Game halls, showrooms and technical schools want a robot that plays Go against visitors on an ordinary full-size board. When the game is over, the same machine must work as a normal small industrial robot. They need a six-axis robot arm that stands on the playing table, takes stones from a tray and sets them among stones already played. It must also carry a standard industrial tool.

People watch from close by, so cables should stay out of sight as far as possible. A loss of power must not let the arm drop. Motor drives and safety circuits are in a separate cabinet, which feeds the arm through one cable. Tools need two 4 mm air lines and an electrical socket near the wrist. It is a middle-priced product: cost matters, but accuracy and service life come first.

| Need | Target or limit |
|---|---|
| Yearly volume | 500 |
| Payload at the tool flange | 6 kg |
| Reach, first axis to wrist centre | 710 mm |
| Repeatability | ±0.02 mm |
| Speed, axes 1 to 6 | 355, 355, 355, 480, 444, 705 °/s |
| Turn of first and last axis | ±170° and ±360° |
| Power off | holds 6 kg in any pose |
| Mass | at most 48 kg |
| Fixed base on the table, without cable and hoses | at most 250 mm wide, 370 mm long |
| Protection | IP54, indoors |
| Tool flange | ISO 9409-1-31.5-4-M5 |
| Board | 19 × 19 lines at 23.4 mm, 3 mm thick; centre 519 mm ahead of the first axis and 12 mm to the right |
| Stones | 22 mm across, 9 mm high |
| Tray | 8 × 8 stones at 26.5 × 25 mm; centre 514 mm ahead, 350 mm to the right |

## Design

**Two jobs, one arm**

The stones weigh a few grams, so the 6 kg payload sizes the arm. The game decides the tool. Neighbouring stones leave 23.4 − 22 = 1.4 mm between them, too little for gripper fingers, so I lift each stone from above with a 10 mm bellows suction cup. It is rated at 2.6 N. The cup sits on a slim stem and a cranked adapter that unbolt from the standard flange.

For reach I put the shoulder axis (J2) 20 mm ahead of the first axis and 418 mm above the table. The upper arm is 305 mm long. The forearm runs 383 mm to the wrist centre, with its roll axis 35 mm off the elbow axis. Stretched, that gives 20 + 305 + √(383² + 35²) = 709.6 mm. The last three axes meet in one point, which keeps the joint angles simple to solve.

The worst holding case is the arm stretched level. The payload hangs 0.78 m from J2 and needs 46 N m. I estimate the links at 12.5, 4.5, 3.8 and 2 kg, with centres about 0.14, 0.33, 0.6 and 0.7 m out, which adds about 68 N m. J2 must therefore hold some 114 N m. The same sum at the elbow (J3) gives about 48 N m.

**Gears that don't lose the 0.02 mm**

A planetary gearhead with 3 arcmin of backlash would let the wrist wander 710 × 0.00087 = 0.6 mm. I use strain wave units, each with its own crossed roller output bearing. The flexspline is held and the circular spline drives, so a nominal 80:1 unit gives 81:1.

The speeds cap the ratios. J5 at 444 °/s turns its motor at 444 × 81 / 6 = 5,994 rpm, and J6 at 705 °/s and 51:1 needs 5,993. The motors stop at 6,000, so a 100:1 unit at J5 would miss the target.

The motors are 750, 750, 400, 200, 100 and 100 W. I rate the joints at 115, 135, 60, 22, 17 and 6 N m, all within their reducers' ratings. J2 and J3 cover their 114 and 48 N m. At J4 and J5 the payload needs at most 5.3 N m with its centre at the flange. J6 is the tight one: 6 N m holds 6 kg only up to 100 mm off its axis. Every motor has a brake. Through the gears these hold 2.4 × 81 = 194 N m at J2 and 1.3 × 81 = 105 N m at J3, and 33, 26 and 16 N m at J4 to J6.

**Where the motors go, and where the cables go**

Fourteen lines must pass the first axis. A motor straight under the J1 reducer would be simplest, but its shaft would fill the bore and push the lines outside. I stand the motor 70 mm behind the axis, drive a hollow reducer through a 1:1 belt, and lead the 22 mm bundle up an acetal tube of 29 mm bore.

At the shoulder, a reducer and motor hung outside the fork would reach 70 + 44 + 122 = 236 mm from the middle. I put both on the axis in the upper arm's barrel, with the motor's tail reaching out under the near cover, and the covers then end at 120 mm. The reducer drives the far cheek through a hub. On the near side the arm runs on a large bearing on a hollow journal, and the harness passes through it beside the motor.

The elbow repeats the scheme, but a motor on its axis would stand about 179 mm out. It lies across the arm's neck instead, with a belt under the far cover. J4 has a hollow reducer with its motor low in the elbow. J5 has its motor back in the forearm, and a flat reducer only 23 mm deep. J6 has its motor on the axis in the wrist. At J3 and J5 the belts run on the far side and the cables on the near side.

Each support bearing has 1 mm of end play, so only the reducer places the link sideways. Its seat is bored in one clamping with the reducer's register.

**Joints under load**

At J2's 300 N m peak, the twelve M5 output screws on a 72 mm circle carry 300 / 0.036 / 12 = 694 N each. An M5 clamped at about 7 kN holds some 1,050 N by friction. The twelve M3 on the J4 output are the smallest screws in a long lever. If all of J3's 135 N m peak bent that joint, the worst would see 4 × 135 / (12 × 0.043) = 1.05 kN, about half its preload.

J1 needs a hard stop just past 170°. A steel dog on the turret meets a post on the base at 127 mm radius. Peak torque gives 300 / 0.127 = 2.4 kN, or 66 N m at the post's 14 mm shank. Over its plastic modulus of 457 mm³ that is 145 MPa; annealed stainless yields at about 205, so the post doesn't fold. In a full-speed crash the stretched arm brings ½ × 7.2 kg m² × (6.2 rad/s)² ≈ 140 J. The post is meant to bend and take it, so that a cheap post is renewed and not a casting. That needs a test, but first a change: its steel hardens as it bends, so the post pushes back with 7 to 11 kN, and even 7 kN brakes the arm at 7,000 × 0.127 / 7.2 = 123 rad/s². This bends the J4 output joint with some 280 N m, or 2.2 kN a screw, all its preload. I must find a softer post or a stronger J4 joint before release. Polyurethane stops limit J2 and J3; J4 to J6 rely on the controller. Those 140 J could also strike a visitor at the board, so a light curtain must stop the arm before a hand comes within reach. During play the safety circuits must also hold the arm's speed so low that the curtain can stand where a visitor still reaches the whole board; the stopping time is still to be measured.

**Making 500 a year**

Base, turret, upper arm, elbow and forearm are hollow and curved. A billet for the base alone, 288 × 220 × 232 mm, would weigh 40 kg, and 500 a year doesn't repay die-casting tools this large. I sand-cast all five in A356 with walls of 4.5 to 5.5 mm. They need draft, and 2.5 mm of stock where they are milled.

The small wrist body and the cranked adapter are milled from 6061, and the adapter's air way is gun-drilled along it. Journals, hub and flange are turned. Motor plates are laser-cut steel with slots, so sliding the plate tightens the belt.

The covers are PC-ABS mouldings with 2.5 mm walls. Their M3 and M4 screws bear on steel sleeves, so the plastic doesn't creep under the heads. Die-cut EPDM sponge seals covers and plates, and lip seals and sealed bearings close the joints. Motors, reducers, bearings, belts and connectors are bought.

**Building and servicing it**

I build from the base up. The base harness is laid through the J1 tube and the empty J2 journal before the J2 motor goes in. Its lines for J4 to J6 and the tool end at a junction of connectors on the upper arm, and the wrist harness is a separate piece from there. Clips and ties hold the lines on both sides of J1 to J5. Service loops let the rear connector plate come out with its plugs in. Changing the J4 belt means unplugging the wrist harness and passing the belt over its tail, which I accept to keep the lines inside. The J1 belt likewise runs round the base harness, which must first come off the connector plate.

**Check against the brief**

- Payload: met on continuous torque at J2 to J5 by estimate, with the load's centre at the flange; at J6 only with the load's centre within 100 mm of the axis.
- Reach: 709.6 mm, met to the nearest millimetre.
- Repeatability: to be tested.
- Speed: met on motor speed, with almost nothing spare at J5 and J6; to be tested under load.
- Turn: J1 meets ±170°. J6 meets ±360° bare, but misses it with the suction tool, whose outside air tube limits it to ±90°. Round stones need no turn, and this half-turn swings the cranked cup from farthest out to farthest in, so I ask the buyer whether that will do for the game.
- Power off: met by brake torque, as long as the belts of J3, J4 and J5 are whole, since their brakes sit on the motors. A snapped belt would drop the load, and at J1 it would let the arm swing on after a stop, so I have all four belts changed every 4,000 running hours. A life test must show before release that they last that long.
- Mass: estimated at 43 kg with harness; to be weighed.
- Fixed base: met, 220 mm wide and 333 mm long over the air couplings.
- IP54: to be tested.
- Tool flange: met, with four M5 on a 31.5 mm circle, a 20 mm recess and a 5 mm pin. Tool lines: two air unions and an M12 socket on the forearm.
- Cabinet: met, one 20 mm trunk cable feeds the arm.
- Volume: the processes suit 500 a year; cost isn't worked out.
- Service life: not shown; the reducers' hours must be worked out for a real duty, and the whole harness flexed, before release.
- Board and tray: met where they lie. With the tool plumb the wrist reaches 665 mm from J1, so with a straight adapter 71 crossings and 17 tray places would be too far. A longer arm would cure it, at the price of more torque at J2. I crank the suction adapter instead, with the cup 110 mm off the flange's axis. Turned outward by J6 it reaches 665 + 110 = 775 mm, which passes the farthest crossing, at 763 mm, and the farthest tray place, at 748 mm.

The other weak spot is the J4 motor's leads, which loop round J3 under the near cover. I estimate a smallest bend of about 20 mm for the 5.5 mm power lead, or 3.6 diameters, where makers of moving cables commonly ask for 7.5 or more. The leads need a wider loop, or a type rated for that bend, and then a flexing test.

The model below still lacks the light curtain, and I won't release it without one.

design.py (build123d, millimetres) builds the pieces and their assembly, and ends with product, the parts list, where each made piece names the folder of its shop programs. Its other words: bodies: what moves as one, the first standing still; joins: how the copies of a body hold; joints: a tree, each at 0 in the pose drawn; couples: gears, screws, belts and cables; cables: drawn only; order: each copy with the way it comes from, and how far; show: about six seconds of the product at work; stands: false if it is held, hung or bolted down; mounted: what a wall, door or bench holds; yearly: how many are made in a year; spec: the ratings, loads, sizes and flows of such a product; drives: what moves each axis; tools: tool points with their payload; tolerances: datums, sizes and fits that matter, by piece. Part 1 of 5:

FILE: design.py
"""Six-axis industrial robot arm, 6 kg at 710 mm, with a suction stem for Go stones."""
import math
from bisect import bisect
from functools import cache
from itertools import accumulate
from typing import NamedTuple

from build123d import *


# ---------------------------------------------------------------- axes
SHOULDER_X, SHOULDER_Z = 20, 418  # J2 from the middle of the foot
ARM_LENGTH = 305  # J2 to J3
ELBOW_OFFSET = 35  # J3 to J4
FOREARM_LENGTH = 383  # J3 to the wrist centre
FLANGE_X = 90  # wrist centre to the tool flange
Q1, Q2, Q3, Q5 = 14.3, 54, 68, 54
RANGES = {"J1": (-170, 170), "J2": (-100, 135), "J3": (-114, 156), "J4": (-190, 190), "J5": (-120, 120), "J6": (-360, 360)}
POSE = {"J1": Q1, "J2": Q2, "J3": Q3, "J4": 0, "J5": Q5, "J6": 0}

# Each link's own frame has X along the link and Y across it. Belts lie at +Y (far), cables at -Y (near).
BASE = Location()
TURRET = Rot(0, 0, Q1)
ARM = TURRET * Pos(SHOULDER_X, 0, SHOULDER_Z) * Rot(0, Q2 - 90, 0)
ELBOW = ARM * Pos(ARM_LENGTH, 0, 0) * Rot(0, Q3, 0)
FOREARM = ELBOW * Pos(0, 0, ELBOW_OFFSET)
WRIST = FOREARM * Pos(FOREARM_LENGTH, 0, 0) * Rot(0, Q5, 0)
FAR, NEAR = 1, -1

# ---------------------------------------------------------------- shop sizes
DRAFT = 1.5  # degrees, castings and mouldings
STOCK = 2.5  # on cast faces that are machined
WALL, LIGHT_WALL, COVER_WALL = 5.5, 4.5, 2.5
GASKET, GASKET_SHEET = 1, 1.5  # self-adhesive closed-cell EPDM sponge under the plates, squeezed and free
COVER_GASKET, COVER_SHEET = 1.3, 2  # the same on the covers' rims
SLEEVE, SPACER = {3: 4.5, 4: 6}, 6  # what takes the force of each screw and stops the squeeze: a steel sleeve in a cover, a ring under a plate
LEAD = 0.5  # lead-in chamfers
DOWEL = (4, 5, 3)  # the pin that clocks a reducer's flange or output: diameter, length in the link, length in the reducer
ZERO_MARK = (3, 2)  # a pair of these holes stands in line across each joint at its zero
PITCH = {3: 0.5, 4: 0.7, 5: 0.8, 6: 1, 8: 1.25, 10: 1.5, 12: 1.75}
CLEAR = {3: 3.4, 4: 4.5, 5: 5.5, 6: 6.6, 8: 9, 10: 11}
CAP_HEAD = {3: (5.5, 2.5), 4: (7, 3), 5: (8.5, 4), 6: (10, 5), 10: (16, 8)}  # ISO 4762: head and key
BUTTON_HEAD = {3: (5.7, 1.65, 2), 4: (7.6, 2.2, 2.5)}  # ISO 7380: head, its height, key


class Gear(NamedTuple):
    """A flat hat-type strain wave unit. Z runs from input to output; z = 0 is the flange's face on the output side."""
    size: int
    ratio: int
    torque: float
    grams: int
    flange: tuple  # diameter, thickness, bolt circle, screws, thread
    body: float
    length: float  # to the output face
    output: tuple  # diameter, bolt circle, screws, thread, thread depth, pilot
    shaft: float
    bore: float
    rear: float = 0  # the cover behind the flange, which holds an input bearing; on a hollow unit it is the pilot
    tail: float = 0  # input end behind that
    end: tuple = ()  # hollow input end: diameter, bolt circle, thread, thread depth
    seal: tuple = ()  # its own lip seal on the output: outside, width
    access: float = 0  # the hole in the output through which the wave generator is screwed to a motor's shaft
    ring: tuple = ()  # the O-ring between its flange and that motor: bore, cord


class Motor(NamedTuple):
    """An AC servo motor with brake and encoder. Z runs along the shaft from the flange's face."""
    watts: int
    torque: float
    grams: int
    frame: float
    length: float
    flange: float
    pilot: float
    circle: float
    thread: int
    screws: int
    shaft: float
    reach: float
    key: tuple  # width, length
    nose: tuple  # of its power plug
    sockets: tuple = ()  # power and encoder on one flank, each across it, from the flange, and turned; without these they are in the tail
    end: tuple = ()  # thread in the shaft's end, and its depth
    seal: tuple = ()  # oil seal on the shaft: outside, width


class Belt(NamedTuple):
    """An HTD belt on two equal pulleys."""
    pitch: int
    width: float
    length: float
    teeth: int

    @property
    def centres(self):
        return (self.length - self.teeth * self.pitch) / 2

    @property
    def tips(self):
        return self.teeth * self.pitch / math.pi - 2 * BELT_LAND[self.pitch]

    @property
    def pulley(self):
        return self.width + 3


# ---------------------------------------------------------------- drives, all
GEAR_PILOT = 2.5  # height of each output's pilot
GEAR1 = Gear(32, 80, 118, 3300, (142, 8, 130, 12, 5), 115, 32, (97, 72, 12, 5, 11, 56), 44, 36, 6, 22, (54, 45, 4, 11))
GEAR2 = Gear(32, 80, 153, 3100, (142, 12, 130, 12, 5), 115, 32, (97, 72, 12, 5, 11, 56), 30, 19, seal=(107, 5), access=32, ring=(73, 2))  # of the high-torque series
GEAR3 = Gear(25, 80, 63, 1700, (110, 6, 100, 12, 4), 87, 26, (73, 56, 12, 4, 9, 42), 14, 0, 7, 12.5, seal=(81, 4))
GEAR4 = Gear(20, 50, 25, 900, (90, 6, 81, 12, 3), 70, 26, (58, 43, 12, 3, 8, 32), 26, 21, 3, 8, (40, 32, 3, 6.5))
GEAR5 = Gear(20, 80, 24, 620, (90, 5, 81, 12, 3), 70, 15, (58, 43, 12, 3, 7, 32), 8, 0, 3, 9.5, seal=(64, 3))  # of the flat series, which needs a size more for its torque; 51 N m peak
GEAR6 = Gear(14, 50, 7, 380, (66, 8, 59, 8, 3), 49, 17, (41, 30, 4, 4, 7, 16), 13, 8, seal=(46, 3), access=8, ring=(33, 1.5))  # of the high-torque series
# Motors of a short series, with their brakes; the two small ones are ordered with shortened shafts
LARGE_NOSE, SMALL_NOSE, ENCODER_NOSE = (16, 6.5), (10, 6), (7, 7)  # a power plug is too wide for an encoder's socket, and an encoder's plug too thick for a power socket
MOTOR750 = Motor(750, 2.4, 2800, 80, 122, 8, 70, 90, 6, 4, 19, 35, (6, 20), LARGE_NOSE, ((0, 112, 90), (0, 97, 90)), (6, 14))
MOTOR400 = Motor(400, 1.3, 1500, 60, 114, 6, 50, 70, 4, 4, 14, 30, (5, 16), LARGE_NOSE)
MOTOR200 = Motor(200, 0.64, 1150, 60, 97, 6, 50, 70, 4, 4, 14, 20, (5, 10), SMALL_NOSE, ((12, 37, 90), (12, 50, 90)))
MOTOR100 = Motor(100, 0.32, 700, 40, 95, 4, 30, 46, 4, 2, 8, 17.5, (3, 10), SMALL_NOSE, ((5.5, 66, 0), (-5.5, 66, 0)), (3, 7))  # servo makers give this shaft a 3 mm key
SEALED750, SEALED100 = MOTOR750._replace(seal=(32, 7)), MOTOR100._replace(seal=(16, 5))  # the faces of these two shut a reducer's grease room
BELT_LAND, BELT_BACK = {3: 0.38, 5: 0.57}, {3: 0.85, 5: 1.17}  # HTD: land inside and back outside the pitch line
GROOVE, GROOVE_SINK, GROOVE_FLARE = 0.64, 0.12, 20  # a groove's diameter and its centre under the tips, in pitches; the slope of its flanks
BELT1, BELT3, BELT4, BELT5 = Belt(5, 15, 340, 40), Belt(5, 9, 425, 20), Belt(3, 9, 225, 40), Belt(3, 6, 300, 30)
BEARING2, BEARING3, BEARING4, BEARING5 = (120, 150, 16), (65, 85, 10), (25, 32, 4), (60, 78, 10)  # 6824, 6813, 6705, 6812
SEAL1, SEAL4, SEAL6 = (115, 140, 12), (70, 90, 10), (40, 50, 5)  # DIN 3760
FLOAT, SLIP = 1, 0.02  # end play of the support bearings; what a spigot is under its bore
OUTPUT_ROOM = {1: 121, 4: 77}  # the recesses that turn round the J1 and J4 units
ALIGN = 0.16  # play of the journals and the J2 hub in their cheeks: they find the reducer's axis before their screws are tightened
SEAT_GRIP, RING_GRIP = 0.02, 0.01  # a bearing's seat (N7) and its bore (ISO 492) under their nominal sizes
MOTOR_PLATE, J1_PLATE, SLOT_TRAVEL = 4, 6, 3
LINER2, LINER3 = (110, 115, 39.5, 124, 2.5), (55, 60, 26, 68, 2)  # plastic bushes on which the harness slides in the journals: bore, outside, length, flange, its thickness
MOUTH4 = (17.5, 23, 7, 28, 4)  # the same sizes of the bush that carries the J4 tube's rear end and covers it with a bell mouth
SHIELD4 = (32, 30, 90, 9)  # the standing sleeve round the J4 drive shaft: outside, inside, length, bonded length

# ---------------------------------------------------------------- base
BASE_TOP, BASE_R, FOOT_R = 232, 110, 107
FOOT_HALF, FOOT_CORNER, FOOT_TOP, FLARE_TOP = 104, 18, 20, 80
FOOT_BOLTS, FOOT_DOWELS = 172, [(92, -66), (92, 66)]
BOX_REAR, BOX_HALF, BOX_TOP, BOX_EDGE = -178, 64, 202, 20
DECK, DECK_UNDER = 218, 207  # the J1 unit's seat
RAIL, RAIL_Y = 158, 38.5  # the J1 motor plate's seat
BELT1_Z = 178
BOTTOM_SINK, BOTTOM_PLATE = 5.5, 2
BOTTOM = [(0, 0, 98), (-90, 71.5, -12), (-161, 48.5, 11), (-161, -48.5, 11), (-90, -71.5, -12)]
BOTTOM_HATCH = [(0, 0, 87), (-85, 65, -12), (-149, 42, 11), (-149, -42, 11), (-85, -65, -12)]
REAR_Z, REAR_PLATE, REAR_HATCH = 101, (120, 180, 4), (96, 150)
STOP_X, STOP_Z, STOP_BLOCK, STOP_SCREWS = -127, 204, (26, 64, 20), [(0, -21), (0, 21)]  # J1's hard stop, 1.5 degrees past its range
# The post is the weak link, and is renewed after a crash: it bends at 7 to 11 kN, and takes the 139 J of the stretched, loaded arm at full speed in 40 degrees.
# The dog's seat in the turret bears 16 kN
STOP_POST, STOP_TYRE = (16, 14, 2, 55), (13.5, 22, 32)  # the post: seat, shank, the cone between them, length; and its polyurethane tyre as sold, whose bore is drawn stretched over the shank
STOP_DOG, DOG_IN, DOG_BOSS = (16, 60), 38, 36  # a steel pin, how deep it is sunk, and the width of its boss
TRUNK_AT, TRUNK_D = (-29.5, 49), 20  # places on the connector plate; this one leaves room for the gland's nut
GLAND = (32, 1.5, 8, 36, 31)  # EN 62444: thread, pitch, its length, across flats, height
AIR_INLETS, BATTERY_SOCKET_AT = [(36, -62), (14, -62)], (26, 59)
TRUNK_EARTH, HARNESS_EARTH, BOND_EARTH, SHELF_AT = (-19, -62), (-30, -34), (-41, -34), (-30, -3)
BASE_EARTH = (0, 74, 30)  # the underside of a boss inside the base, over the bottom hatch
BATTERY_AT, BATTERY_BOX, BATTERY = (14, 20), (46, 104, 35), (29, 51, 15)
BOARD_AT, BOARD, BOARD_HOLES, STANDOFF = (17, -6), (58, 96, 1.6), (50, 88), 8

# ---------------------------------------------------------------- turret
SKIRT_R, SKIRT_LOW, SKIRT_TOP = 113, 234, 262
CHEEK_R, CHEEK_IN, CHEEK_OUT, SHOULDER_HALF, SHOULDER_EDGE = 86, 57.5, 70, 120, 23
TURRET_SIDE = [(SHOULDER_X, SHOULDER_Z, CHEEK_R), (-128, 325, -60), (-112, 226, 30), (112, 222, 30), (122, 312, -50)]
WAIST = [(SKIRT_R, 265), (111, 305), (165, 398)]  # radius and height
SADDLE, SADDLE_HATCH, SADDLE_PLATE = 311, 82, [(48, -44, 6), (48, 44, 6), (-60, 44, 6), (-60, -44, 6)]
TURRET_FLOOR, SADDLE_RECESS, TURRET_EARTH = 268, 96, (-38, 328)
CHEEK_BORE, CHEEK_FLANGE = 124, (142, 6, 133, 12, 4)
SHOULDER_SCREWS = [(20, 496, 90), (-57.5, 411, 180), (-59, 316, 180), (-77, 271, 180), (63.5, 312, 0), (97, 405, -10)]  # x, z, the way the notch opens
SHOULDER_LABEL = (96, 50, 0.5)  # the recess for a name plate in each cover
DOG_Z = 254

# ---------------------------------------------------------------- upper arm
BARREL_R, BARREL_HALF, PRONG_R, PRONG_IN = 85, 55, 72, 53
ARM_SIDE = [(0, 0, BARREL_R), (132, -104, -81), (159, -9, 12), (180, -20, -7), (ARM_LENGTH, 0, PRONG_R)]
CROTCH, CROTCH_R, CROTCH_ROLL = 183, 32, (40, 45)  # the roll: where it starts, its radius
SEAM_X, SEAM_Y, SEAM_SLOPE = 96, 50, 5  # the covers' slanted land
ARM_CROWN = [(90, -70, 130, 54.5, 5), (102, -70, 130, 56, 5), (114, -48, 120, 73, 3.6), (127, -36, 112, 89, 3.2), (150, -36, 116, 92, 3.2), (185, -62, 130, 95, 3.4),
             (230, -120, 155, 99, 3.6), (280, -155, 155, 101, 3.6), (330, -155, 155, 101, 3.6), (385, -155, 155, 97, 3.6)]
ARM_COVER_LEAN, ARM_COVER_EDGE = 7, 4
BUFFER, BUFFER_SPOTS = (18, 11), [(112, 70, 90), (155, 69, 90), (109, -16.5, -70)]  # the first and the last are J2's hard stops, a degree past its range
BUFFER_FOOT, BUFFER_STUD = 14, (10, 14)  # the steel foot that stands on the casting, and its thread
PAD_D, PAD_STUD, CROTCH_PAD, BELLY_PAD = 20, (6, 6), (21, 8), (151, -21.6, 4, 20)  # J3's stops, about a degree past its range: z and height; x, z, slope and height
ARM_LABEL = (66, 98, 76, 1)  # the cast pad for a name plate on the back: from, to, width, height
ARM_SCREWS = [(222, 63, 88), (263, 62, 88), (320, 59.5, 76), (362.5, -21, -20), (226, -26.5, -120)]
FAR_ARM_SCREWS = [(107, 69, 88), (107, -16, -70)]
J2_SEAT, J2_WEB, J3_SEAT, MOTOR3_SEAT, MOTOR3_Z = 22, 12, 59, 51.5, 29

# ---------------------------------------------------------------- elbow
ELBOW_HALF, ELBOW_NOSE, ELBOW_SEAM = 50.5, 116, -52
ELBOW_RIDGE = (-30, -66, 104, ELBOW_HALF, 3.9)
ELBOW_FRONT = [ELBOW_RIDGE, (5, -69, 101, ELBOW_HALF, 3.9), (45, -60, 96, ELBOW_HALF, 3.4), (82, -37, 90, ELBOW_HALF, 2.6), (ELBOW_NOSE + STOCK + 1, -15.5, 85.5, ELBOW_HALF, 2)]
ELBOW_BACK = [(ELBOW_SEAM - STOCK - 1, -59, 91, 50, 3.9), ELBOW_RIDGE]
ELBOW_CAP = [(0, -59.5, 92, 50, 3.9), (12, -54, 84.5, 49, 3.8), (23, -45, 75, 46.5, 3.5), (32, -31, 65, 41, 3.1), (38, -13, 55, 31, 2.7), (40.5, 6, 45, 17, 2.4)]
ELBOW_SCREWS = [(43, 48, 0), (-43, 48, 180), (-43, -27, 180), (43, -27, 0)]
ELBOW_PLUGS = [(-14, -35, 91), (65, 0, 91.5)]  # seats of the screws that shut the mounts for a user's gear
J4_DECK, ELBOW_WEB, SHIELD_BOSS, MOTOR4_Y = 10, (-43, -34), (41, -29), -7.5
GUARD_POSTS, GUARD_BEND = [(28, 46), (2, 67)], (-14, 62)  # the J4 guard: y and z of its standoffs and of its bend

# ---------------------------------------------------------------- forearm and wrist
FOREARM_ROOT, FOREARM_SEAM, FOREARM_CROTCH = 117.5, 212, 315
FOREARM_ROWS = [(FOREARM_ROOT - STOCK - 1, -50, 50, 50, 2), (150, -51, 51, 54, 2.3), (200, -56, 56, 62, 2.8), (250, -60, 60, 65, 3), (330, -63, 63, 65, 3), (390, -63, 63, 65, 3), (414, -63, 63, 63.5, 3), (437, -62, 62, 58, 3)]
FOREARM_SIDE = [(60, 0, 51.5), (FOREARM_LENGTH, 0, 49.5)]  # the nose takes in the J5 unit's flange
FORK_IN, FORK_OUT, FORK_HATCH = 37, 43, 50
FOREARM_SCREWS = [(223, 43.5, 90), (335, 43, 90), (335, -43, -90), (223, -43.5, -90)]
UNION_X, UNION_Y, UNION_SEAT, SOCKET_X = 226, 14, 48, 200
FOREARM_PLUG, TIP_SCREW = (168, 0, 48.5), (FOREARM_LENGTH + GEAR5.flange[2] / 2, 0, 0)  # each cover's foremost screw goes through a hole of the J5 flange under it
ROOT_WALL, ROOT_BOSS = 7, (56, 13)
WRIST_R, WRIST_HALF, WRIST_ROOM, NECK_D, NECK_FROM, NECK_TO = 45, 35.5, 76, 70, 42, 52
WRIST_TAIL = (-41, 14, 11)  # the corners of the tail that holds the J6 motor's brake and encoder
NOSE_TO, NOSE_D = 83, 58
FLANGE_D, FLANGE_RECESS, FLANGE_CIRCLE, FLANGE_PIN = 40, 20, 31.5, 5  # ISO 9409-1-31.5-4-M5
PIN_LENGTH, PIN_OUT = 12, 4.7  # the flange's two pins, and how far each stands out of it
ADAPTER, ADAPTER_BOSS, STEM = (56, 10), (14, 10), (7, 44, 10, 12)  # the stem: diameter, length, and those of its end
STEM_SOCKET = 6  # the adapter guides the stem so deep, and takes a knock off its thread
CRANK, CRANK_TIP, CRANK_BORE = 110, 18, 4  # how far the adapter holds the stem off the flange's axis, for the farthest crossings; its width there; its air way, which is gun-drilled

GO_AT, GO_BOARD, GO_PITCH, STONE = (519, -12), (466, 3), 23.4, (22, 9)
TRAY_AT, TRAY, TRAY_PITCH = (514, -350), (222, 206, 4), (26.5, 25)
WHITE_STONES = [(-1, 5), (-2, 4), (-2, 3), (-2, 1), (-1, 0), (-3, 0)]
BLACK_STONES = [(-4, 5), (0, 5), (0, 4), (-1, 4), (0, 3), (1, 3), (-1, 2), (-3, 2), (-3, 1), (-4, 1), (-2, 0)]


# ---------------------------------------------------------------- sculpted forms
def half_section(x, low, high, half, n, side):
    """Half the outline across X at x: from low to high in Z, half wide in Y; n: 2 an ellipse, 6 nearly square. It leans in from the parting plane by the draft."""
    mid, reach = (low + high) / 2, (high - low) / 2
    lean = min(math.tan(math.radians(DRAFT)) * half, 0.5 * reach)
    turns = [k * math.pi / 400 for k in range(401)]
    rise = [abs(math.sin(t)) ** (2 / n) if 0 < k < 400 else 0 for k, t in enumerate(turns)]
    fine = [Vector(x, side * half * r, mid + (reach - lean * r) * math.copysign(abs(math.cos(t)) ** (2 / n), math.cos(t))) for t, r in zip(turns, rise)]
    run = [0, *accumulate((b - a).length for a, b in zip(fine, fine[1:]))]
    spots = [(bisect(run, s := run[-1] * k / 16) - 1, s) for k in range(1, 16)]
    points = [fine[0], *(fine[i] + (fine[i + 1] - fine[i]) * ((s - run[i]) / (run[i + 1] - run[i])) for i, s in spots), fine[-1]]
    ways = [Vector(0, way * side * half, -lean).normalized() * (run[-1] / 16) for way in (1, -1)]
    return Edge.make_spline(points, ways, parameters=list(range(17)), scale=False)


def even(rows, count):
    """Rows at even steps, on curves that pass through the given ones and never overshoot them."""
    steps = [math.hypot(b[0] - a[0], max(abs(v - u) for u, v in zip(a[1:4], b[1:4]))) for a, b in zip(rows, rows[1:])]
    rates = [[(v - u) / h for u, v in zip(a, b)] for a, b, h in zip(rows, rows[1:], steps)]
    slopes = [rates[0], *([2 * p * q / (p + q) if p * q > 0 else 0 for p, q in zip(a, b)] for a, b in zip(rates, rates[1:])), rates[-1]]
    out = []
    for i in range(count):
        s, k = i * sum(steps) / (count - 1), 0
        while k < len(steps) - 1 and s > steps[k]:
            s, k = s - steps[k], k + 1
        t, h = s / steps[k], steps[k]
        out.append([(1 + 2 * t) * (1 - t) ** 2 * a + t * (1 - t) ** 2 * h * p + t * t * (3 - 2 * t) * b + t * t * (t - 1) * h * q for a, b, p, q in zip(rows[k], rows[k + 1], slopes[k], slopes[k + 1])])
    return out


def inside(rows, wall):
    """The rows of the room that a wall leaves."""
    near = [(rows[max(k - 1, 0)], rows[min(k + 1, len(rows) - 1)]) for k in range(len(rows))]
    thick = [[wall * min(math.hypot(1, (b[i] - a[i]) / (b[0] - a[0])), 2) for i in (1, 2, 3)] for a, b in near]
    return [(r[0], r[1] + t[0], r[2] - t[1], r[3] - t[2], r[4]) for r, t in zip(rows, thick)]


def lofted(rows, count=22, at=Plane.XY):
    """A smooth solid along X through rows (x, low, high, half, n), the same to both sides of the parting plane."""
    return Solid.make_loft([at * Wire([half_section(*r, 1), half_section(*r, -1)]) for r in even(rows, count)])


def band(circles, inset=0.0):
    """The outline that runs anticlockwise round circles (x, y, r) on tangents; a negative r is a hollow."""
    rings = [(Vector(x, y), r - inset) for x, y, r in circles]
    runs = []
    for (a, ra), (b, rb) in zip(rings, rings[1:] + rings[:1]):
        turn = math.atan2((b - a).Y, (b - a).X) - math.acos((ra - rb) / (b - a).length)
        out = Vector(math.cos(turn), math.sin(turn))
        runs.append((a + out * ra, b + out * rb))
    edges = []
    for (p, q), (r, _) in zip(runs, runs[1:] + runs[:1]):
        edges += [Edge.make_line(p, q), Edge.make_tangent_arc(q, q - p, r)]
    return Wire(edges)


def slab(circles, levels, inset=0.0, at=Plane.XZ, ruled=True):
    """A solid through the band round circles at levels (height, inset)."""
    return Solid.make_loft([at.offset(h) * band(circles, inset + i) for h, i in levels], ruled)


def drafted(height, start=0.0, angle=None):
    """Levels of a solid that is widest on the parting plane and tapers to both sides."""
    lean = height * math.tan(math.radians(angle or DRAFT))
    return [(-height, start + lean), (0, start), (height, start + lean)]


def turned(profile, at=Plane.XY):
    """A solid of revolution about the plane's normal through points (r, z)."""
    return at * Solid.revolve(Face(Wire.make_polygon([(r, 0, z) for r, z in profile])), 360, Axis.Z)


def eased(profile):
    """The points of a profile in which a third number chamfers that corner."""
    points = []
    for k, (r, z, *size) in enumerate(profile):
        here = Vector(r, z)
        points += [tuple(here + (Vector(*profile[j % len(profile)][:2]) - here).normalized() * size[0])[:2] for j in (k - 1, k + 1)] if size else [(r, z)]
    return points


def section_of(profile):
    """The sketch of a turned piece's half section, through points (r, z)."""
    with BuildSketch(Plane.XZ) as sketch:
        Polygon(*eased(profile), align=None)
    return sketch.sketch


def rod(d, z0, z1, at=Plane.XY, spot=(0, 0)):
    return at * Solid.make_cylinder(d / 2, abs(z1 - z0), Plane((*spot, min(z0, z1))))


def block(x, y, z, at=Plane.XY):
    return at * Solid.make_box(x[1] - x[0], y[1] - y[0], z[1] - z[0], Plane((x[0], y[0], z[0])))


def oblong(w, h, r, x=0, y=0):
    """The circles of a rectangle with round corners."""
    return [(x + a * (w / 2 - r), y + b * (h / 2 - r), r) for a, b in ((1, -1), (1, 1), (-1, 1), (-1, -1))]


def between(x, z, r=3):
    return oblong(x[1] - x[0], z[1] - z[0], r, sum(x) / 2, sum(z) / 2)


def around(d, n, start=0.0):
    return [(d / 2 * math.cos(a := math.radians(start + 360 * k / n)), d / 2 * math.sin(a)) for k in range(n)]


def corners(w, h, x=0, y=0):
    return [c[:2] for c in oblong(w, h, 0, x, y)]


def prism(circles, z0, z1, at=Plane.XY, inset=0.0):
    return Solid.extrude(Face(at.offset(z0) * band(circles, inset)), at.z_dir * (z1 - z0))


def plug(circles, y0, y1, side):
    """A core print that leaves a side wall from y0 to y1, tapered for the draw."""
    return slab(circles, [(-side * y0, 0), (-side * y1, (y1 - y0) * math.tan(math.radians(DRAFT)))])


def round_plug(d, start, end, at):
    return turned([(0, start), (d / 2, start), (d / 2 - (end - start) * math.tan(math.radians(DRAFT)), end), (0, end)], at)


def end_plug(d, start, end, at):
    """A round core print that lies along the parting plane; its end is a cone, for the draw."""
    return turned([(0, start), (d / 2, start), (d / 2, end), (0, end + math.copysign(d / 30, end - start))], at)


def top(z, way=1, x=0, y=0):
    return Plane((x, y, z), x_dir=(1, 0, 0), z_dir=(0, 0, way))


def flank(y, way, x=0, z=0):
    return Plane((x, y, z), x_dir=(1, 0, 0), z_dir=(0, way, 0))


def front(x, way=1, y=0, z=0):
    return Plane((x, y, z), x_dir=(0, way, 0), z_dir=(way, 0, 0))


def seen(spots, side):
    """Points (x, z) of a link as they lie on its far or near flank."""
    return [(s[0], -side * s[1], *s[2:]) for s in spots][::-side]


def joined(first, *rest):
    for one in rest:
        first = first.fuse(one)
    return first


# ---------------------------------------------------------------- machined features
class Seat(NamedTuple):
    """A face, pocket or bore. at is its floor; shape is a diameter or the circles of a band."""
    at: Plane
    shape: object
    height: float
    fit: bool = False  # H7, with a lead-in at its mouth

    def solids(self):
        if isinstance(self.shape, list):
            return [prism(self.shape, 0, self.height, self.at)]
        r, h = self.shape / 2, self.height
        return [turned([(0, 0), (r, 0), *([(r, h - LEAD), (r + LEAD + 0.2, h + 0.2), (0, h + 0.2)] if self.fit else [(r, h), (0, h)])], self.at)]


class Holes(NamedTuple):
    """Holes from the plane at. kind: "drill", "tap", "ream" or "flat" (a counterbore); through holes go right through a wall of that depth."""
    at: Plane
    spots: list
    d: float
    depth: float
    kind: str = "drill"
    through: bool = False
    above: float = 0.5  # metal that may stand over the plane
    fine: float = 0  # a thread's pitch, if it isn't coarse

    @property
    def pitch(self):
        return self.fine or PITCH[self.d]

    @property
    def core(self):
        return round(self.d - self.pitch, 1) if self.kind == "tap" else self.d

    @property
    def full(self):
        """How deep the last tool goes."""
        return self.depth + (2 * self.pitch + 0.1 if self.kind == "tap" else 0.6) * self.through

    @property
    def drilled(self):
        return self.full + (1.5 * self.pitch + 0.1 if self.kind == "tap" else 0.6 * (self.kind == "ream"))

    def solids(self):
        point = 0 if self.kind == "flat" else self.core / 2 * math.tan(math.radians(20))
        step = [(self.d / 2, -self.full), (self.core / 2, -self.full)] if self.kind == "tap" else []
        one = turned([(0, self.above), (self.d / 2, self.above), *step, (self.core / 2, -self.drilled), (0, -self.drilled - point)])
        return [one.moved(self.at.location * Pos(*s[:2])) for s in self.spots]

    def places(self, lift=0.0):
        """Where screws sit whose heads bear lift over the plane."""
        return [self.at.location * Pos(*s[:2], lift) for s in self.spots]


def machine(features):
    """Cuts the features from the part that is being built."""
    for feature in features.values():
        add(feature.solids(), mode=Mode.SUBTRACT, clean=False)


def bolt_circle(at, flange, depth, kind="tap", start=0.0):
    """Through holes on the circle of a flange (diameter, thickness, circle, screws, thread)."""
    return Holes(at, around(flange[2], flange[3], start), flange[4] if kind == "tap" else CLEAR[flange[4]], depth, kind, True)


def output_holes(at, gear, depth):
    return Holes(at, around(*gear.output[1:3]), CLEAR[gear.output[3]], depth, through=True)


def flange_dowel(flange, start=0.0):
    """The spot of a flange's pin, between two of its screws."""
    return around(flange[2], 1, start + 180 / flange[3])


def output_dowel(gear):
    return around(gear.output[1], 1, 180 / gear.output[2])


def dowel_hole(at, spots, wall=0):
    """Blind, or through a wall of that thickness."""
    return Holes(at, spots, DOWEL[0], wall or DOWEL[1], "ream", bool(wall))


def zero_mark(at):
    return Holes(at, [(0, 0)], *ZERO_MARK, above=1.5)


def plate_pocket(outline, way):
    """Room for a motor plate, and for its whole travel along the slots."""
    dx, dy = around(SLOT_TRAVEL, 1, way)[0]
    return [(x + end * dx, y + end * dy, r + 1) for x, y, r in outline for end in [math.copysign(1, x * dx + y * dy)]]


# ---------------------------------------------------------------- where the drives sit, each in its link's frame
J1_AT = top(DECK + GEAR1.flange[1])
J2_AT = flank(J2_SEAT, FAR)
J3_AT = flank(J3_SEAT, NEAR, ARM_LENGTH)
J4_AT = front(ELBOW_NOSE + GEAR4.flange[1], z=ELBOW_OFFSET)
J5_AT = flank(FORK_OUT, NEAR, FOREARM_LENGTH)
J6_AT = front(NECK_TO - 2 + GEAR6.flange[1])
J1_OUT, J2_OUT, J3_OUT = J1_AT.origin.Z + GEAR1.length, J2_SEAT + GEAR2.length, J3_SEAT - GEAR3.length
J4_OUT, J5_OUT, J6_OUT = J4_AT.origin.X + GEAR4.length, FORK_OUT - GEAR5.length, J6_AT.origin.X + GEAR6.length
MOTOR1_X = -BELT1.centres
MOTOR3_X = ARM_LENGTH - math.sqrt(BELT3.centres ** 2 - MOTOR3_Z ** 2)
MOTOR4_Z = ELBOW_OFFSET - math.sqrt(BELT4.centres ** 2 - MOTOR4_Y ** 2)
MOTOR5_X = FOREARM_LENGTH - BELT5.centres
MOTOR1_AT = top(RAIL - J1_PLATE, x=MOTOR1_X)
MOTOR2_AT = J2_AT.offset(-GEAR2.flange[1])
MOTOR3_AT = flank(MOTOR3_SEAT, FAR, MOTOR3_X, MOTOR3_Z)
MOTOR4_AT = front(ELBOW_WEB[0], -1, MOTOR4_Y, MOTOR4_Z)
MOTOR5_AT = flank(FORK_OUT, FAR, MOTOR5_X)
MOTOR6_AT = J6_AT.offset(-GEAR6.flange[1])
# Motor plates about their motors: outline, slots, and the way these run
PLATE1, PLATE1_SLOTS = oblong(96, 104, 8, 6), corners(56, 89)
PLATE3_SLOTS = [(18, -36), (18, 36), (-19, 36), (-19, -36)]
PLATE3 = [(19, -35.5, 6.5), (25, -25, 5), (25, 25, 5), (19, 35.5, 6.5), (-19, 35.5, 6.5), (-25, 25, 5), (-25, -25, 5), (-19, -35.5, 6.5)]
PLATE4_SLOTS, PLATE4_WAY = [(22.5, 39), (-31.5, 39), (-35.5, -21)], 90 - math.degrees(math.asin(MOTOR4_Y / BELT4.centres))
PLATE4 = [(22, -22, 8), (23, 40, 6), (MOTOR4_Y, ELBOW_OFFSET - MOTOR4_Z, -18), (-31.5, 40, 6), (-73, 16, -40), (-35, -23, 7)]  # its waist leaves the wall of the J3 unit's cup whole
PLATE5, PLATE5_SLOTS = oblong(46, 66, 5), corners(30, 56)
REAR = front(BOX_REAR, -1, z=REAR_Z)
SADDLE_SCREWS = [(x, 0.92 * y) for x, y, _ in SADDLE_PLATE]
TUBE1 = (33, 29, 104, 56, 3, 45)  # J1 cable tube: outside, inside, length; its flange, thickness and screw circle
TUBE4 = (20, 18, 19.5, 246, 30, 18)  # J4 cable tube: outside, inside, bonded end, length, that of the end, that of the tongue to which the harness is tied


def land(side):
    """The slanted land of an arm cover, from the seam on."""
    slope = math.radians(SEAM_SLOPE)
    return Plane((SEAM_X, side * SEAM_Y, 0), x_dir=(math.cos(slope), side * math.sin(slope), 0), z_dir=(-math.sin(slope), side * math.cos(slope), 0))


def on_land(spots, side):
    return seen([((s[0] - SEAM_X) / math.cos(math.radians(SEAM_SLOPE)), *s[1:]) for s in spots], side)


def plug_cuts(spot, name):
    return {f"{name} seat": Holes(top(spot[2]), [spot[:2]], 9, 0, "flat", above=12), f"{name} thread": Holes(top(spot[2]), [spot[:2]], 4, 6, "tap", True)}


CLIP_TURRET, CLIP_ARM, CLIP_FOREARM = (3, 309), (252, 51), (322, -11)  # the screws of the harness clips
JUNCTION, JUNCTION_WAY, JUNCTION_SCREWS = (206, 21), 20, [(-7, -15), (-7, 15)]  # the bracket at which the harness parts, on the near land: its bend, the way the cables run, its screws
JUNCTION_AT = Plane(land(NEAR).location * Pos(*on_land([JUNCTION], NEAR)[0]) * Rot(0, 0, JUNCTION_WAY + 180))


# ---------------------------------------------------------------- base
@cache
def base_mould():
    """The casting's outer body, its room and its core prints."""
    low = -STOCK - 4
    with BuildPart() as flare:
        with BuildSketch(Plane.XZ):
            with BuildLine():
                ThreePointArc((1.45 * FOOT_HALF, FOOT_TOP - 4), (118, 33), (FOOT_R - 2, FLARE_TOP))
                Polyline((FOOT_R - 2, FLARE_TOP), (0, FLARE_TOP), (0, low), (1.45 * FOOT_HALF, low), (1.45 * FOOT_HALF, FOOT_TOP - 4))
            make_face()
        revolve(axis=Axis.Z)
    plan = oblong(2 * FOOT_HALF, 2 * FOOT_HALF, FOOT_CORNER)
    plan = [plan[0], (FOOT_HALF - 28, 0, 30), plan[1], plan[2], (28 - FOOT_HALF, 0, 30), plan[3]]
    box = [(BOX_HALF - 5, -20, 5), (BOX_HALF - BOX_EDGE, BOX_TOP - BOX_EDGE - 1, BOX_EDGE), (0, BOX_TOP - 30, 30.5), (BOX_EDGE - BOX_HALF, BOX_TOP - BOX_EDGE - 1, BOX_EDGE), (5 - BOX_HALF, -20, 5)]
    pad = slab(between((STOP_X - 15, -100), (190, STOP_Z + STOCK + 1)), drafted(STOP_BLOCK[1] / 2 + 3))
    outer = joined(turned([(0, low - 1), (FOOT_R, low - 1), (BASE_R, BASE_TOP + 8), (0, BASE_TOP + 8)]), flare.part & prism(plan, low - 2, FLARE_TOP + 1), prism(box, BOX_REAR - 8, -70, front(0)), pad)
    outer &= slab(between((BOX_REAR - STOCK - 1, 150), (-STOCK - 1.5, BASE_TOP + STOCK + 1.5), 2.5), drafted(BASE_R + 2, angle=1.1))
    r = FOOT_R - WALL
    room = joined(turned([(0, 15), (r - 7, 15), (r, 24), (r + 2.5, DECK_UNDER - 8), (r - 5, DECK_UNDER), (0, DECK_UNDER)]), prism([(y, max(z, 20), r) for y, z, r in [(BOX_HALF - 10, 0, 10), *box[1:4], (10 - BOX_HALF, 0, 10)]], BOX_REAR + 11, -60, front(0), WALL))
    room = room.cut(*[block((MOTOR1_X - 34, MOTOR1_X + 34), sorted((s * RAIL_Y, s * BASE_R)), (RAIL - STOCK, RAIL + 9)) for s in (FAR, NEAR)])
    room = room.cut(block((STOP_X - 3, STOP_X + 3), (-BOX_HALF, BOX_HALF), (188, 210))).cut(*[rod(18, 187, 210, spot=(STOP_X, y)) for _, y in STOP_SCREWS])
    room = room.cut(slab(between((BASE_EARTH[0] - 7, BASE_EARTH[0] + 7), (BASE_EARTH[2] - STOCK, BASE_EARTH[2] + 13), 5), [(7 - BASE_EARTH[1], 0), (-FOOT_R, -1)]))
    seat = GEAR1.flange[0] / 2 + 3
    dish = turned([(0, DECK + STOCK), (seat, DECK + STOCK), (seat + 7, DECK - 4), (r - 3, DECK - 4), (r + 2, DECK + 1), (r + 2, BASE_TOP + 30), (0, BASE_TOP + 36)])
    under = joined(prism(BOTTOM_HATCH, -10, 26), slab(between((-172, 100), (-34, -5)), drafted(100, angle=1.1)))
    rear = joined(prism(oblong(*REAR_HATCH, 12), -16, 8, REAR), slab(between((BOX_REAR - 30, BOX_REAR - 2.8), (REAR_Z - 80, REAR_Z + 80)), drafted(52, angle=1.1)))
    return outer, joined(room, rod(GEAR1.body - 2 * STOCK, 200, 230)), [dish, under, rear]


BASE_CUTS = {
    "foot": Seat(top(0, -1), oblong(420, 330, 45, -35), 8),
    "bottom plate's seat": Seat(top(BOTTOM_SINK, -1), seen(BOTTOM, FAR), BOTTOM_SINK + 1),
    "bottom plate's threads": Holes(top(BOTTOM_SINK, -1), [*around(185, 6, -120)[:5], (-166, 30), (-166, -30)], 4, 7, "tap"),
    "dowel holes": Holes(top(0, -1), FOOT_DOWELS, 6, 9, "ream"),
    "bolt holes": Holes(top(0, -1), corners(FOOT_BOLTS, FOOT_BOLTS), CLEAR[10], 42, through=True),
    "earth seat": Seat(top(BASE_EARTH[2], -1, *BASE_EARTH[:2]), 24, STOCK + 1),  # it stays bare of paint
    "earth thread": Holes(top(BASE_EARTH[2], -1, *BASE_EARTH[:2]), [(0, 0)], 4, 8, "tap"),
    "motor rails": Seat(top(RAIL, -1, MOTOR1_X), oblong(122, 106, 32, 2), STOCK + 1),
    "motor threads": Holes(top(RAIL, -1, MOTOR1_X), PLATE1_SLOTS, 5, 9, "tap", True),
    "rim": Seat(top(BASE_TOP), 330, 8),
    "gear seat": Seat(top(DECK), GEAR1.flange[0] + 20, 6),
    "gear bore": Seat(top(DECK_UNDER - 1), GEAR1.body, DECK - DECK_UNDER + 1, True),
    "gear threads": bolt_circle(top(DECK), GEAR1.flange, DECK - DECK_UNDER),
    "gear dowel": dowel_hole(top(DECK), flange_dowel(GEAR1.flange)),
    "J1 mark": zero_mark(flank(BASE_R, FAR, z=BASE_TOP - 6)),
    "stop seat": Seat(top(STOP_Z, x=STOP_X - 8.5), oblong(46, 80, 11), 6),
    "stop threads": Holes(top(STOP_Z, x=STOP_X), STOP_SCREWS, 10, 17, "tap", True),
    "bolt seats": Holes(top(FOOT_TOP), corners(FOOT_BOLTS, FOOT_BOLTS), 20, 0, "flat", above=FLARE_TOP),
    "rear face, lower half": Seat(top(REAR_Z + 1, -1), between((BOX_REAR - 23, BOX_REAR), (-85, 85), 11), REAR_Z + 8),
    "rear face, upper half": Seat(top(REAR_Z - 1), between((BOX_REAR - 23, BOX_REAR), (-85, 85), 11), BOX_TOP - REAR_Z + 8),
    "rear threads": Holes(REAR, [(x, y) for x in (-54, 54) for y in (-80, 0, 80)], 4, 8.5, "tap"),
}


def raw(mould):
    """A link as it is cast."""
    outer, room, prints = mould
    for core in (room, *prints):
        outer = outer.cut(core)
    return outer


def make_base():
    with BuildPart() as base:
        add(raw(base_mould()), clean=False)
        machine(BASE_CUTS)
    return base.part


# ---------------------------------------------------------------- turret
def waist(inset=0.0):
    """The turret's round body, which widens under the shoulder."""
    a, b, c = [(r - inset * k, 0, z) for (r, z), k in zip(WAIST, (1, 1, 1.5))]
    rest = Wire.make_polygon([c, (c[0], 0, 520), (0, 0, 520), (0, 0, 210), (a[0], 0, 210), a], close=False)
    return Solid.revolve(Face(Wire([Edge.make_three_point_arc(a, b, c), *rest.edges()])), 360, Axis.Z)


@cache
def turret_mould():
    half = SKIRT_R + 4
    outer = slab(TURRET_SIDE, drafted(half)) & waist() & slab(between((-150, 150), (SKIRT_LOW - STOCK - 1.5, 530)), drafted(half + 1, angle=1.1))
    outer = outer.cut(*[slab(between((-150, 150), (SKIRT_TOP + STOCK + 1, 530)), [(s * (CHEEK_OUT + STOCK), 0), (s * (half + 3), -1.3)]) for s in (FAR, NEAR)])
    r, seal = SKIRT_R - WALL, SEAL1[1] / 2
    room = slab(TURRET_SIDE, drafted(CHEEK_OUT - 7), WALL) & turned([(0, TURRET_FLOOR + STOCK), (48, TURRET_FLOOR + STOCK), (66, SKIRT_TOP), (r - 3, SKIRT_TOP), (r - 3, SADDLE - 7.5), (0, SADDLE - 7.5)])
    boss = block((44, 120), (-DOG_BOSS / 2, DOG_BOSS / 2), (SKIRT_LOW - STOCK, TURRET_FLOOR + STOCK))
    hollow = turned([(0, 200), (r, 206), (r, SKIRT_TOP - 10), (r - 4, SKIRT_TOP - 6), (seal + 4, SKIRT_TOP - 6), (seal + 7, SKIRT_TOP - 12), (seal + 7, SKIRT_LOW - STOCK), (seal - STOCK, SKIRT_LOW - STOCK),
                     (seal - STOCK, SKIRT_LOW + SEAL1[2] - STOCK), (OUTPUT_ROOM[1] / 2 - STOCK, SKIRT_LOW + SEAL1[2] - STOCK), (OUTPUT_ROOM[1] / 2 - STOCK, J1_OUT - STOCK), (0, J1_OUT - STOCK)]).cut(boss & block((seal + 2, 120), (-30, 30), (0, 300)))
    fork = slab(between((-125, 135), (SADDLE + STOCK + 1.5, 530)), drafted(CHEEK_IN))
    bores = [round_plug(CHEEK_BORE - 2 * STOCK, 50, 100, flank(0, s, SHOULDER_X, SHOULDER_Z)) for s in (FAR, NEAR)]
    windows = [plug(between((-48, 46), (273, 303), 12), 55, 100, s) for s in (FAR, NEAR)]
    return outer, joined(room.cut(boss), rod(SADDLE_HATCH - 2 * STOCK, 290, 325), rod(TUBE1[0] - 2 * STOCK, 245, 280)), [hollow, fork, *bores, *windows]


def cheek_cuts(side, name):
    face, axis = flank(side * CHEEK_OUT, side), flank(side * CHEEK_OUT, side, SHOULDER_X, SHOULDER_Z)
    return {
        f"{name} cheek": Seat(face, seen(between((-170, 170), (SKIRT_TOP, 560), 11), side), 46),
        f"{name} bore": Seat(axis.offset(CHEEK_IN - CHEEK_OUT - 1), CHEEK_BORE, CHEEK_OUT - CHEEK_IN + 1, True),
        f"{name} flange threads": bolt_circle(axis, CHEEK_FLANGE, CHEEK_OUT - CHEEK_IN),
        f"{name} cover threads": Holes(face, seen(SHOULDER_SCREWS, side), 4, 8.5, "tap"),
    }


TURRET_CUTS = {
    "underside": Seat(top(SKIRT_LOW, -1), 330, 8),
    "seal seat": Seat(top(SKIRT_LOW + SEAL1[2], -1), SEAL1[1], SEAL1[2], True),
    "output face": Seat(top(J1_OUT, -1), OUTPUT_ROOM[1], 14),
    "output pilot": Seat(top(J1_OUT + GEAR_PILOT + 0.5, -1), GEAR1.output[5], GEAR_PILOT + 0.5, True),
    "tube bore": Seat(top(TURRET_FLOOR + 4, -1), TUBE1[0] + 0.2, 14),
    "output holes": output_holes(top(J1_OUT, -1), GEAR1, TURRET_FLOOR + STOCK - J1_OUT),
    "output dowel": dowel_hole(top(J1_OUT, -1), seen(output_dowel(GEAR1), FAR)),
    "tube threads": Holes(top(J1_OUT + GEAR_PILOT + 0.5, -1), around(TUBE1[5], 3), 3, 9.5, "tap", True),
    "saddle": Seat(top(SADDLE), oblong(290, 108, 41), 6),
    "gasket recess": Seat(top(SADDLE - GASKET), SADDLE_RECESS, GASKET + 1),
    "hatch": Seat(top(SADDLE - 9), SADDLE_HATCH, 10),
    "screw seats": Holes(top(TURRET_FLOOR), around(*GEAR1.output[1:3]), 9.5, 0, "flat", above=STOCK + 1),
    "tube seat": Seat(top(TURRET_FLOOR), TUBE1[3] + 1, STOCK + 1),
    "saddle threads": Holes(top(SADDLE), SADDLE_SCREWS, 4, 7.5, "tap", True),
    **cheek_cuts(FAR, "far"),
    **cheek_cuts(NEAR, "near"),
    "clip and earth threads": Holes(flank(-CHEEK_OUT, NEAR), [CLIP_TURRET, TURRET_EARTH], 4, 8.5, "tap"),
    "hub dowel": dowel_hole(flank(CHEEK_OUT, FAR, SHOULDER_X, SHOULDER_Z), flange_dowel(CHEEK_FLANGE)),
    "dog hole": Holes(front(SKIRT_R, z=DOG_Z), [(0, 0)], STOP_DOG[0], DOG_IN, "ream"),
    "J1 mark": zero_mark(flank(SKIRT_R, FAR, z=SKIRT_LOW + 6)),
    "J2 mark": zero_mark(front(SHOULDER_X + CHEEK_R - 1.5, y=CHEEK_IN + 6, z=SHOULDER_Z)),
}


def make_turret():
    with BuildPart() as turret:
        add(raw(turret_mould()), clean=False)
        machine(TURRET_CUTS)
    return turret.part


# ---------------------------------------------------------------- upper arm
def crotch(wall=0.0):
    """The gap between the prongs; its floor rolls over into the arm's back."""
    across = Face(top(CROTCH_ROLL[0]) * band(between((CROTCH, 450), (-PRONG_IN, PRONG_IN), CROTCH_R), -wall))
    return joined(Solid.extrude(across, (0, 0, -150)), Solid.revolve(across, 100, Axis((CROTCH - CROTCH_ROLL[1], 0, CROTCH_ROLL[0]), (0, -1, 0))))

@cache
def arm_mould():
    rise = lambda x: SEAM_Y + STOCK + (x - SEAM_X) * math.tan(math.radians(SEAM_SLOPE))
    plan = [(-100, BARREL_HALF), (SEAM_X, BARREL_HALF), (SEAM_X + 2, rise(SEAM_X + 2)), (400, rise(400))]
    outer = slab(ARM_SIDE, drafted(82)) & Solid.extrude(Face(Wire.make_polygon([(x, s * y, -100) for s in (1, -1) for x, y in plan[::s]])), (0, 0, 200))
    back = Rot(0, math.degrees(math.asin((BARREL_R - PRONG_R) / ARM_LENGTH)), 0)
    outer = joined(outer, back * slab(between(ARM_LABEL[:2], (BARREL_R - 4, BARREL_R + ARM_LABEL[3]), 1.5), drafted(ARM_LABEL[2] / 2)))
    room = (slab(ARM_SIDE, drafted(44), WALL) & block((-100, 200), (-50, 50), (-100, 100))).cut(crotch(WALL))
    ring = 2 * BARREL_R - 4
    room = room.cut(rod(ring, BARREL_HALF - BEARING2[2] - 4, 60, flank(0, NEAR)), rod(ring, J2_SEAT - STOCK, 60, flank(0, FAR)), block((100, 210), (MOTOR3_SEAT - 9, 60), (-60, 100)))
    room = room.cut(*[rod(16, 30, 60, Plane.XZ, (x, z + math.copysign(0.5, z))) for x, z, _ in BUFFER_SPOTS])
    seat = BEARING2[1] / 2 - STOCK
    near = turned([(0, 25), (seat - 3, 25), (seat - 3, BARREL_HALF - BEARING2[2] + STOCK), (seat, BARREL_HALF - BEARING2[2] + STOCK), (seat - 1, 85), (0, 85)], flank(0, NEAR))
    far = turned([(0, 10), (GEAR2.body / 2 - STOCK, 10), (GEAR2.body / 2 - STOCK, J2_SEAT + J2_WEB), (74, J2_SEAT + J2_WEB), (78, J2_SEAT + J2_WEB + 4), (76.5, 85), (0, 85)], flank(0, FAR))
    motor = plug(oblong(67, 63.5, 5, MOTOR3_X, MOTOR3_Z), 30, 85, FAR)
    harness = plug([(160, -11, 4), (174, 0, 4), (173, 56, 5), (114, 56, 5), (113, 1, 4), (126, -10, 5)], 30, 85, NEAR)
    flange, bore = GEAR3.flange[0] / 2 + 2 - STOCK, GEAR3.body / 2 - STOCK
    eyes = [turned([(0, 45), (bore, 45), (bore, J3_SEAT + STOCK), (flange, J3_SEAT + STOCK), (flange - 1, 100), (0, 100)], flank(0, s, ARM_LENGTH)) for s in (FAR, NEAR)]
    gap = crotch() & slab([(150, 0, 91), (ARM_LENGTH, 0, 91)], drafted(60))
    return outer, room, [near, far, motor, harness, gap, *eyes]


def arm_screws(side):
    return ARM_SCREWS + FAR_ARM_SCREWS * (side == FAR)


def prong_cuts(side, name):
    axis = flank(side * J3_SEAT, side, ARM_LENGTH)
    return {
        f"{name} land": Seat(land(side), between((0, 350), (-130, 130), 11), 20),
        f"{name} cover threads": Holes(land(side), on_land(arm_screws(side), side), 3, 5.2, "tap"),
        f"{name} flange seat": Seat(axis, GEAR3.flange[0] + 4, 20),
        f"{name} bore": Seat(axis.offset(PRONG_IN - J3_SEAT - 1), GEAR3.body, J3_SEAT - PRONG_IN + 1, True),
        f"{name} flange threads": bolt_circle(axis, GEAR3.flange, J3_SEAT - PRONG_IN, start=side * BELT3_TURN),
    }


BELT3_TURN = math.degrees(math.asin(MOTOR3_Z / BELT3.centres))  # the J3 unit is clocked so that the belt runs between its screws
PAD_SEATS = [front(CROTCH, z=CROTCH_PAD[0]), top(BELLY_PAD[1], -1, BELLY_PAD[0]).rotated((0, -BELLY_PAD[2], 0))]
ARM_CUTS = {
    **prong_cuts(FAR, "far"),
    **prong_cuts(NEAR, "near"),
    "buffer threads": Holes(land(NEAR), on_land(BUFFER_SPOTS, NEAR), BUFFER_STUD[0], BUFFER_STUD[1] + 3, "tap"),
    "motor pocket": Seat(MOTOR3_AT, plate_pocket(PLATE3, BELT3_TURN), 16),
    "motor threads": Holes(MOTOR3_AT, PLATE3_SLOTS, 4, 7, "tap"),
    "gear threads": bolt_circle(flank(J2_SEAT + J2_WEB, FAR), GEAR2.flange, J2_WEB + STOCK),
    "gear seat": Seat(flank(J2_SEAT, NEAR), GEAR2.flange[0] + 2, J2_SEAT + BARREL_HALF),
    "gear bore": Seat(flank(J2_SEAT + J2_WEB + 1, NEAR), GEAR2.body, J2_WEB + 1, True),
    "bearing seat": Seat(flank(BEARING2[2] - BARREL_HALF, NEAR), BEARING2[1] - SEAT_GRIP, BEARING2[2], True),
    "clip thread": Holes(land(NEAR), on_land([CLIP_ARM], NEAR), 4, 11, "tap", True),
    "junction threads": Holes(JUNCTION_AT, JUNCTION_SCREWS, 4, 9, "tap", True),
    "J2 dowel": dowel_hole(flank(J2_SEAT + J2_WEB, FAR), flange_dowel(GEAR2.flange), J2_WEB + STOCK),
    "J3 dowel": dowel_hole(flank(J3_SEAT, FAR, ARM_LENGTH), seen(flange_dowel(GEAR3.flange, -BELT3_TURN), FAR), J3_SEAT - PRONG_IN),
    **{f"{name} pad thread": Holes(at, [(0, 0)], PAD_STUD[0], WALL, "tap", True) for name, at in zip(("crotch", "belly"), PAD_SEATS)},
    "J2 mark": zero_mark(top(1.5 - BARREL_R, -1, y=BARREL_HALF - 6)),
    "J3 mark": zero_mark(front(ARM_LENGTH + PRONG_R - 1.5, y=PRONG_IN + 6)),
}


def make_upper_arm():
    with BuildPart() as arm:
        add(raw(arm_mould()), clean=False)
        machine(ARM_CUTS)
    return arm.part


# ---------------------------------------------------------------- elbow
@cache
def elbow_mould():
    cup = GEAR3.body / 2 + 2
    bosses = [round_plug(2 * cup + 11, 20, ELBOW_HALF + 0.3, flank(0, s)) for s in (FAR, NEAR)]
    outer = joined(lofted(ELBOW_FRONT, 12), lofted(ELBOW_BACK, 2), *bosses)
    outer &= slab(between((ELBOW_SEAM - STOCK - 0.5, ELBOW_NOSE + STOCK + 0.5), (-90, 130)), drafted(56, angle=1.1))
    rows = inside([ELBOW_BACK[0], (-35, *ELBOW_RIDGE[1:]), *ELBOW_FRONT[1:]], LIGHT_WALL + 0.3)
    room = lofted([(r[0], r[1] + 1.5 * (k == 1), r[2] - 3 * (k == 1), *r[3:]) for k, r in enumerate(rows)], 14) & block((-70, ELBOW_NOSE - J4_DECK), (-60, 60), (-90, 130))
    mouth = (rows[0][1] - 2, rows[0][2] + 3.6, rows[0][3] + 0.8, rows[0][4])  # gives the rim a square edge
    room = joined(room, lofted([(ELBOW_SEAM - 4, *mouth), (ELBOW_WEB[0] - 1, *mouth)], 2))
    motor = prism(oblong(63.5, 66, 6, MOTOR4_Y, MOTOR4_Z - 0.5), -50, -25, front(0))
    harness = prism([(-25, 42, 8), (-16, 64, 8), (-30, 64, 8), (-31, 42, 8)], -50, -25, front(0))
    shaft = front(0, z=ELBOW_OFFSET)
    web = joined(block((ELBOW_WEB[0] - STOCK, ELBOW_WEB[1]), (-60, 60), (-90, 130)), rod(SHIELD_BOSS[0], ELBOW_WEB[0], SHIELD_BOSS[1], shaft)).cut(harness, rod(BEARING4[1] - 3 - 2 * STOCK, -50, -25, shaft))
    screws = [rod(12, -70, ELBOW_WEB[0], front(0), (y + math.copysign(1, y), z)) for y, z, _ in ELBOW_SCREWS] + [rod(13, z - 6, 110, spot=(x, y)) for x, y, z in ELBOW_PLUGS]
    room = room.cut(web).cut(rod(2 * cup + 10, J3_OUT - 6 - STOCK, 60, flank(0, FAR)), rod(BEARING3[1] + 11, ELBOW_HALF - BEARING3[2] - 2, 60, flank(0, NEAR))).cut(*screws)
    far = turned([(0, 15), (GEAR3.output[5] / 2 - STOCK, 15), (GEAR3.output[5] / 2 - STOCK, J3_OUT + STOCK), (cup + 0.5, J3_OUT + STOCK), (cup - 0.5, 80), (0, 80)], flank(0, FAR))
    near = round_plug(BEARING3[1] - 6 - 2 * STOCK + 1, 30, 80, flank(0, NEAR))
    nose = end_plug(GEAR4.body - 2 * STOCK, 95, 150, front(0, z=ELBOW_OFFSET))
    back = slab(between((-85, ELBOW_SEAM - STOCK + 1.3), (-62, 94)), drafted(52, angle=1.1))
    return outer, joined(room, motor), [far, near, nose, back]


ELBOW_CUTS = {
    "rear face": Seat(front(ELBOW_SEAM, -1, z=15), oblong(210, 270, 45), 8),
    "cover threads": Holes(front(ELBOW_SEAM, -1), ELBOW_SCREWS, 3, 7, "tap"),
    "motor pocket": Seat(MOTOR4_AT, plate_pocket(PLATE4, PLATE4_WAY), 10),
    "motor threads": Holes(MOTOR4_AT, PLATE4_SLOTS, 4, 7, "tap"),
    "guard seats": Holes(front(ELBOW_WEB[0], -1), [(-y, z) for y, z in GUARD_POSTS], 10, 0, "flat", above=STOCK + 1),
    "guard threads": Holes(front(ELBOW_WEB[0], -1), [(-y, z) for y, z in GUARD_POSTS], 4, 9, "tap", True),
    "shaft bore": Seat(front(ELBOW_WEB[1] + 1, -1, z=ELBOW_OFFSET), BEARING4[1] - 2.5, 14),
    "shaft bearing seat": Seat(front(SHIELD_BOSS[1] - SHIELD4[3] - BEARING4[2], z=ELBOW_OFFSET), BEARING4[1] - SEAT_GRIP, BEARING4[2] + SHIELD4[3], True),  # bored with the gear bore; it takes the shield too
    "nose": Seat(front(ELBOW_NOSE, z=ELBOW_OFFSET), 210, 8),
    "gear bore": Seat(front(ELBOW_NOSE - J4_DECK - 1, z=ELBOW_OFFSET), GEAR4.body, J4_DECK + 1, True),
    "gear threads": Holes(front(ELBOW_NOSE, z=ELBOW_OFFSET), around(*GEAR4.flange[2:4]), 3, 7.5, "tap"),
    "gear dowel": dowel_hole(front(ELBOW_NOSE, z=ELBOW_OFFSET), flange_dowel(GEAR4.flange)),
    "output face": Seat(flank(J3_OUT, FAR), GEAR3.body + 1, 22),
    "output pilot": Seat(flank(J3_OUT - 10, FAR), GEAR3.output[5], 10, True),
    "output holes": output_holes(flank(J3_OUT, FAR), GEAR3, 6 + STOCK),
    "output dowel": dowel_hole(flank(J3_OUT, FAR), seen(output_dowel(GEAR3), FAR), 6 + STOCK),
    "screw seat": Seat(flank(J3_OUT - 6, NEAR), GEAR3.output[1] + 8, 5),
    "bearing shoulder": Seat(flank(BEARING3[2] + 3 - ELBOW_HALF, NEAR), BEARING3[1] - 6, 15),
    "bearing seat": Seat(flank(BEARING3[2] - ELBOW_HALF, NEAR), BEARING3[1] - SEAT_GRIP, BEARING3[2] + 0.3, True),
    **plug_cuts(ELBOW_PLUGS[0], "side mount"),
    **plug_cuts(ELBOW_PLUGS[1], "top mount"),
    "J3 mark": zero_mark(flank(ELBOW_HALF - 2, FAR, PRONG_R + 4)),
    "J4 mark": zero_mark(flank(-ELBOW_HALF, NEAR, ELBOW_NOSE - 5, ELBOW_OFFSET)),
}


def make_elbow_housing():
    with BuildPart() as elbow:
        add(raw(elbow_mould()), clean=False)
        machine(ELBOW_CUTS)
    return elbow.part


# ---------------------------------------------------------------- forearm
def forearm_skin(wall=0.0):
    return lofted(inside(FOREARM_ROWS, wall), 20) & slab(FOREARM_SIDE, drafted(70), wall)
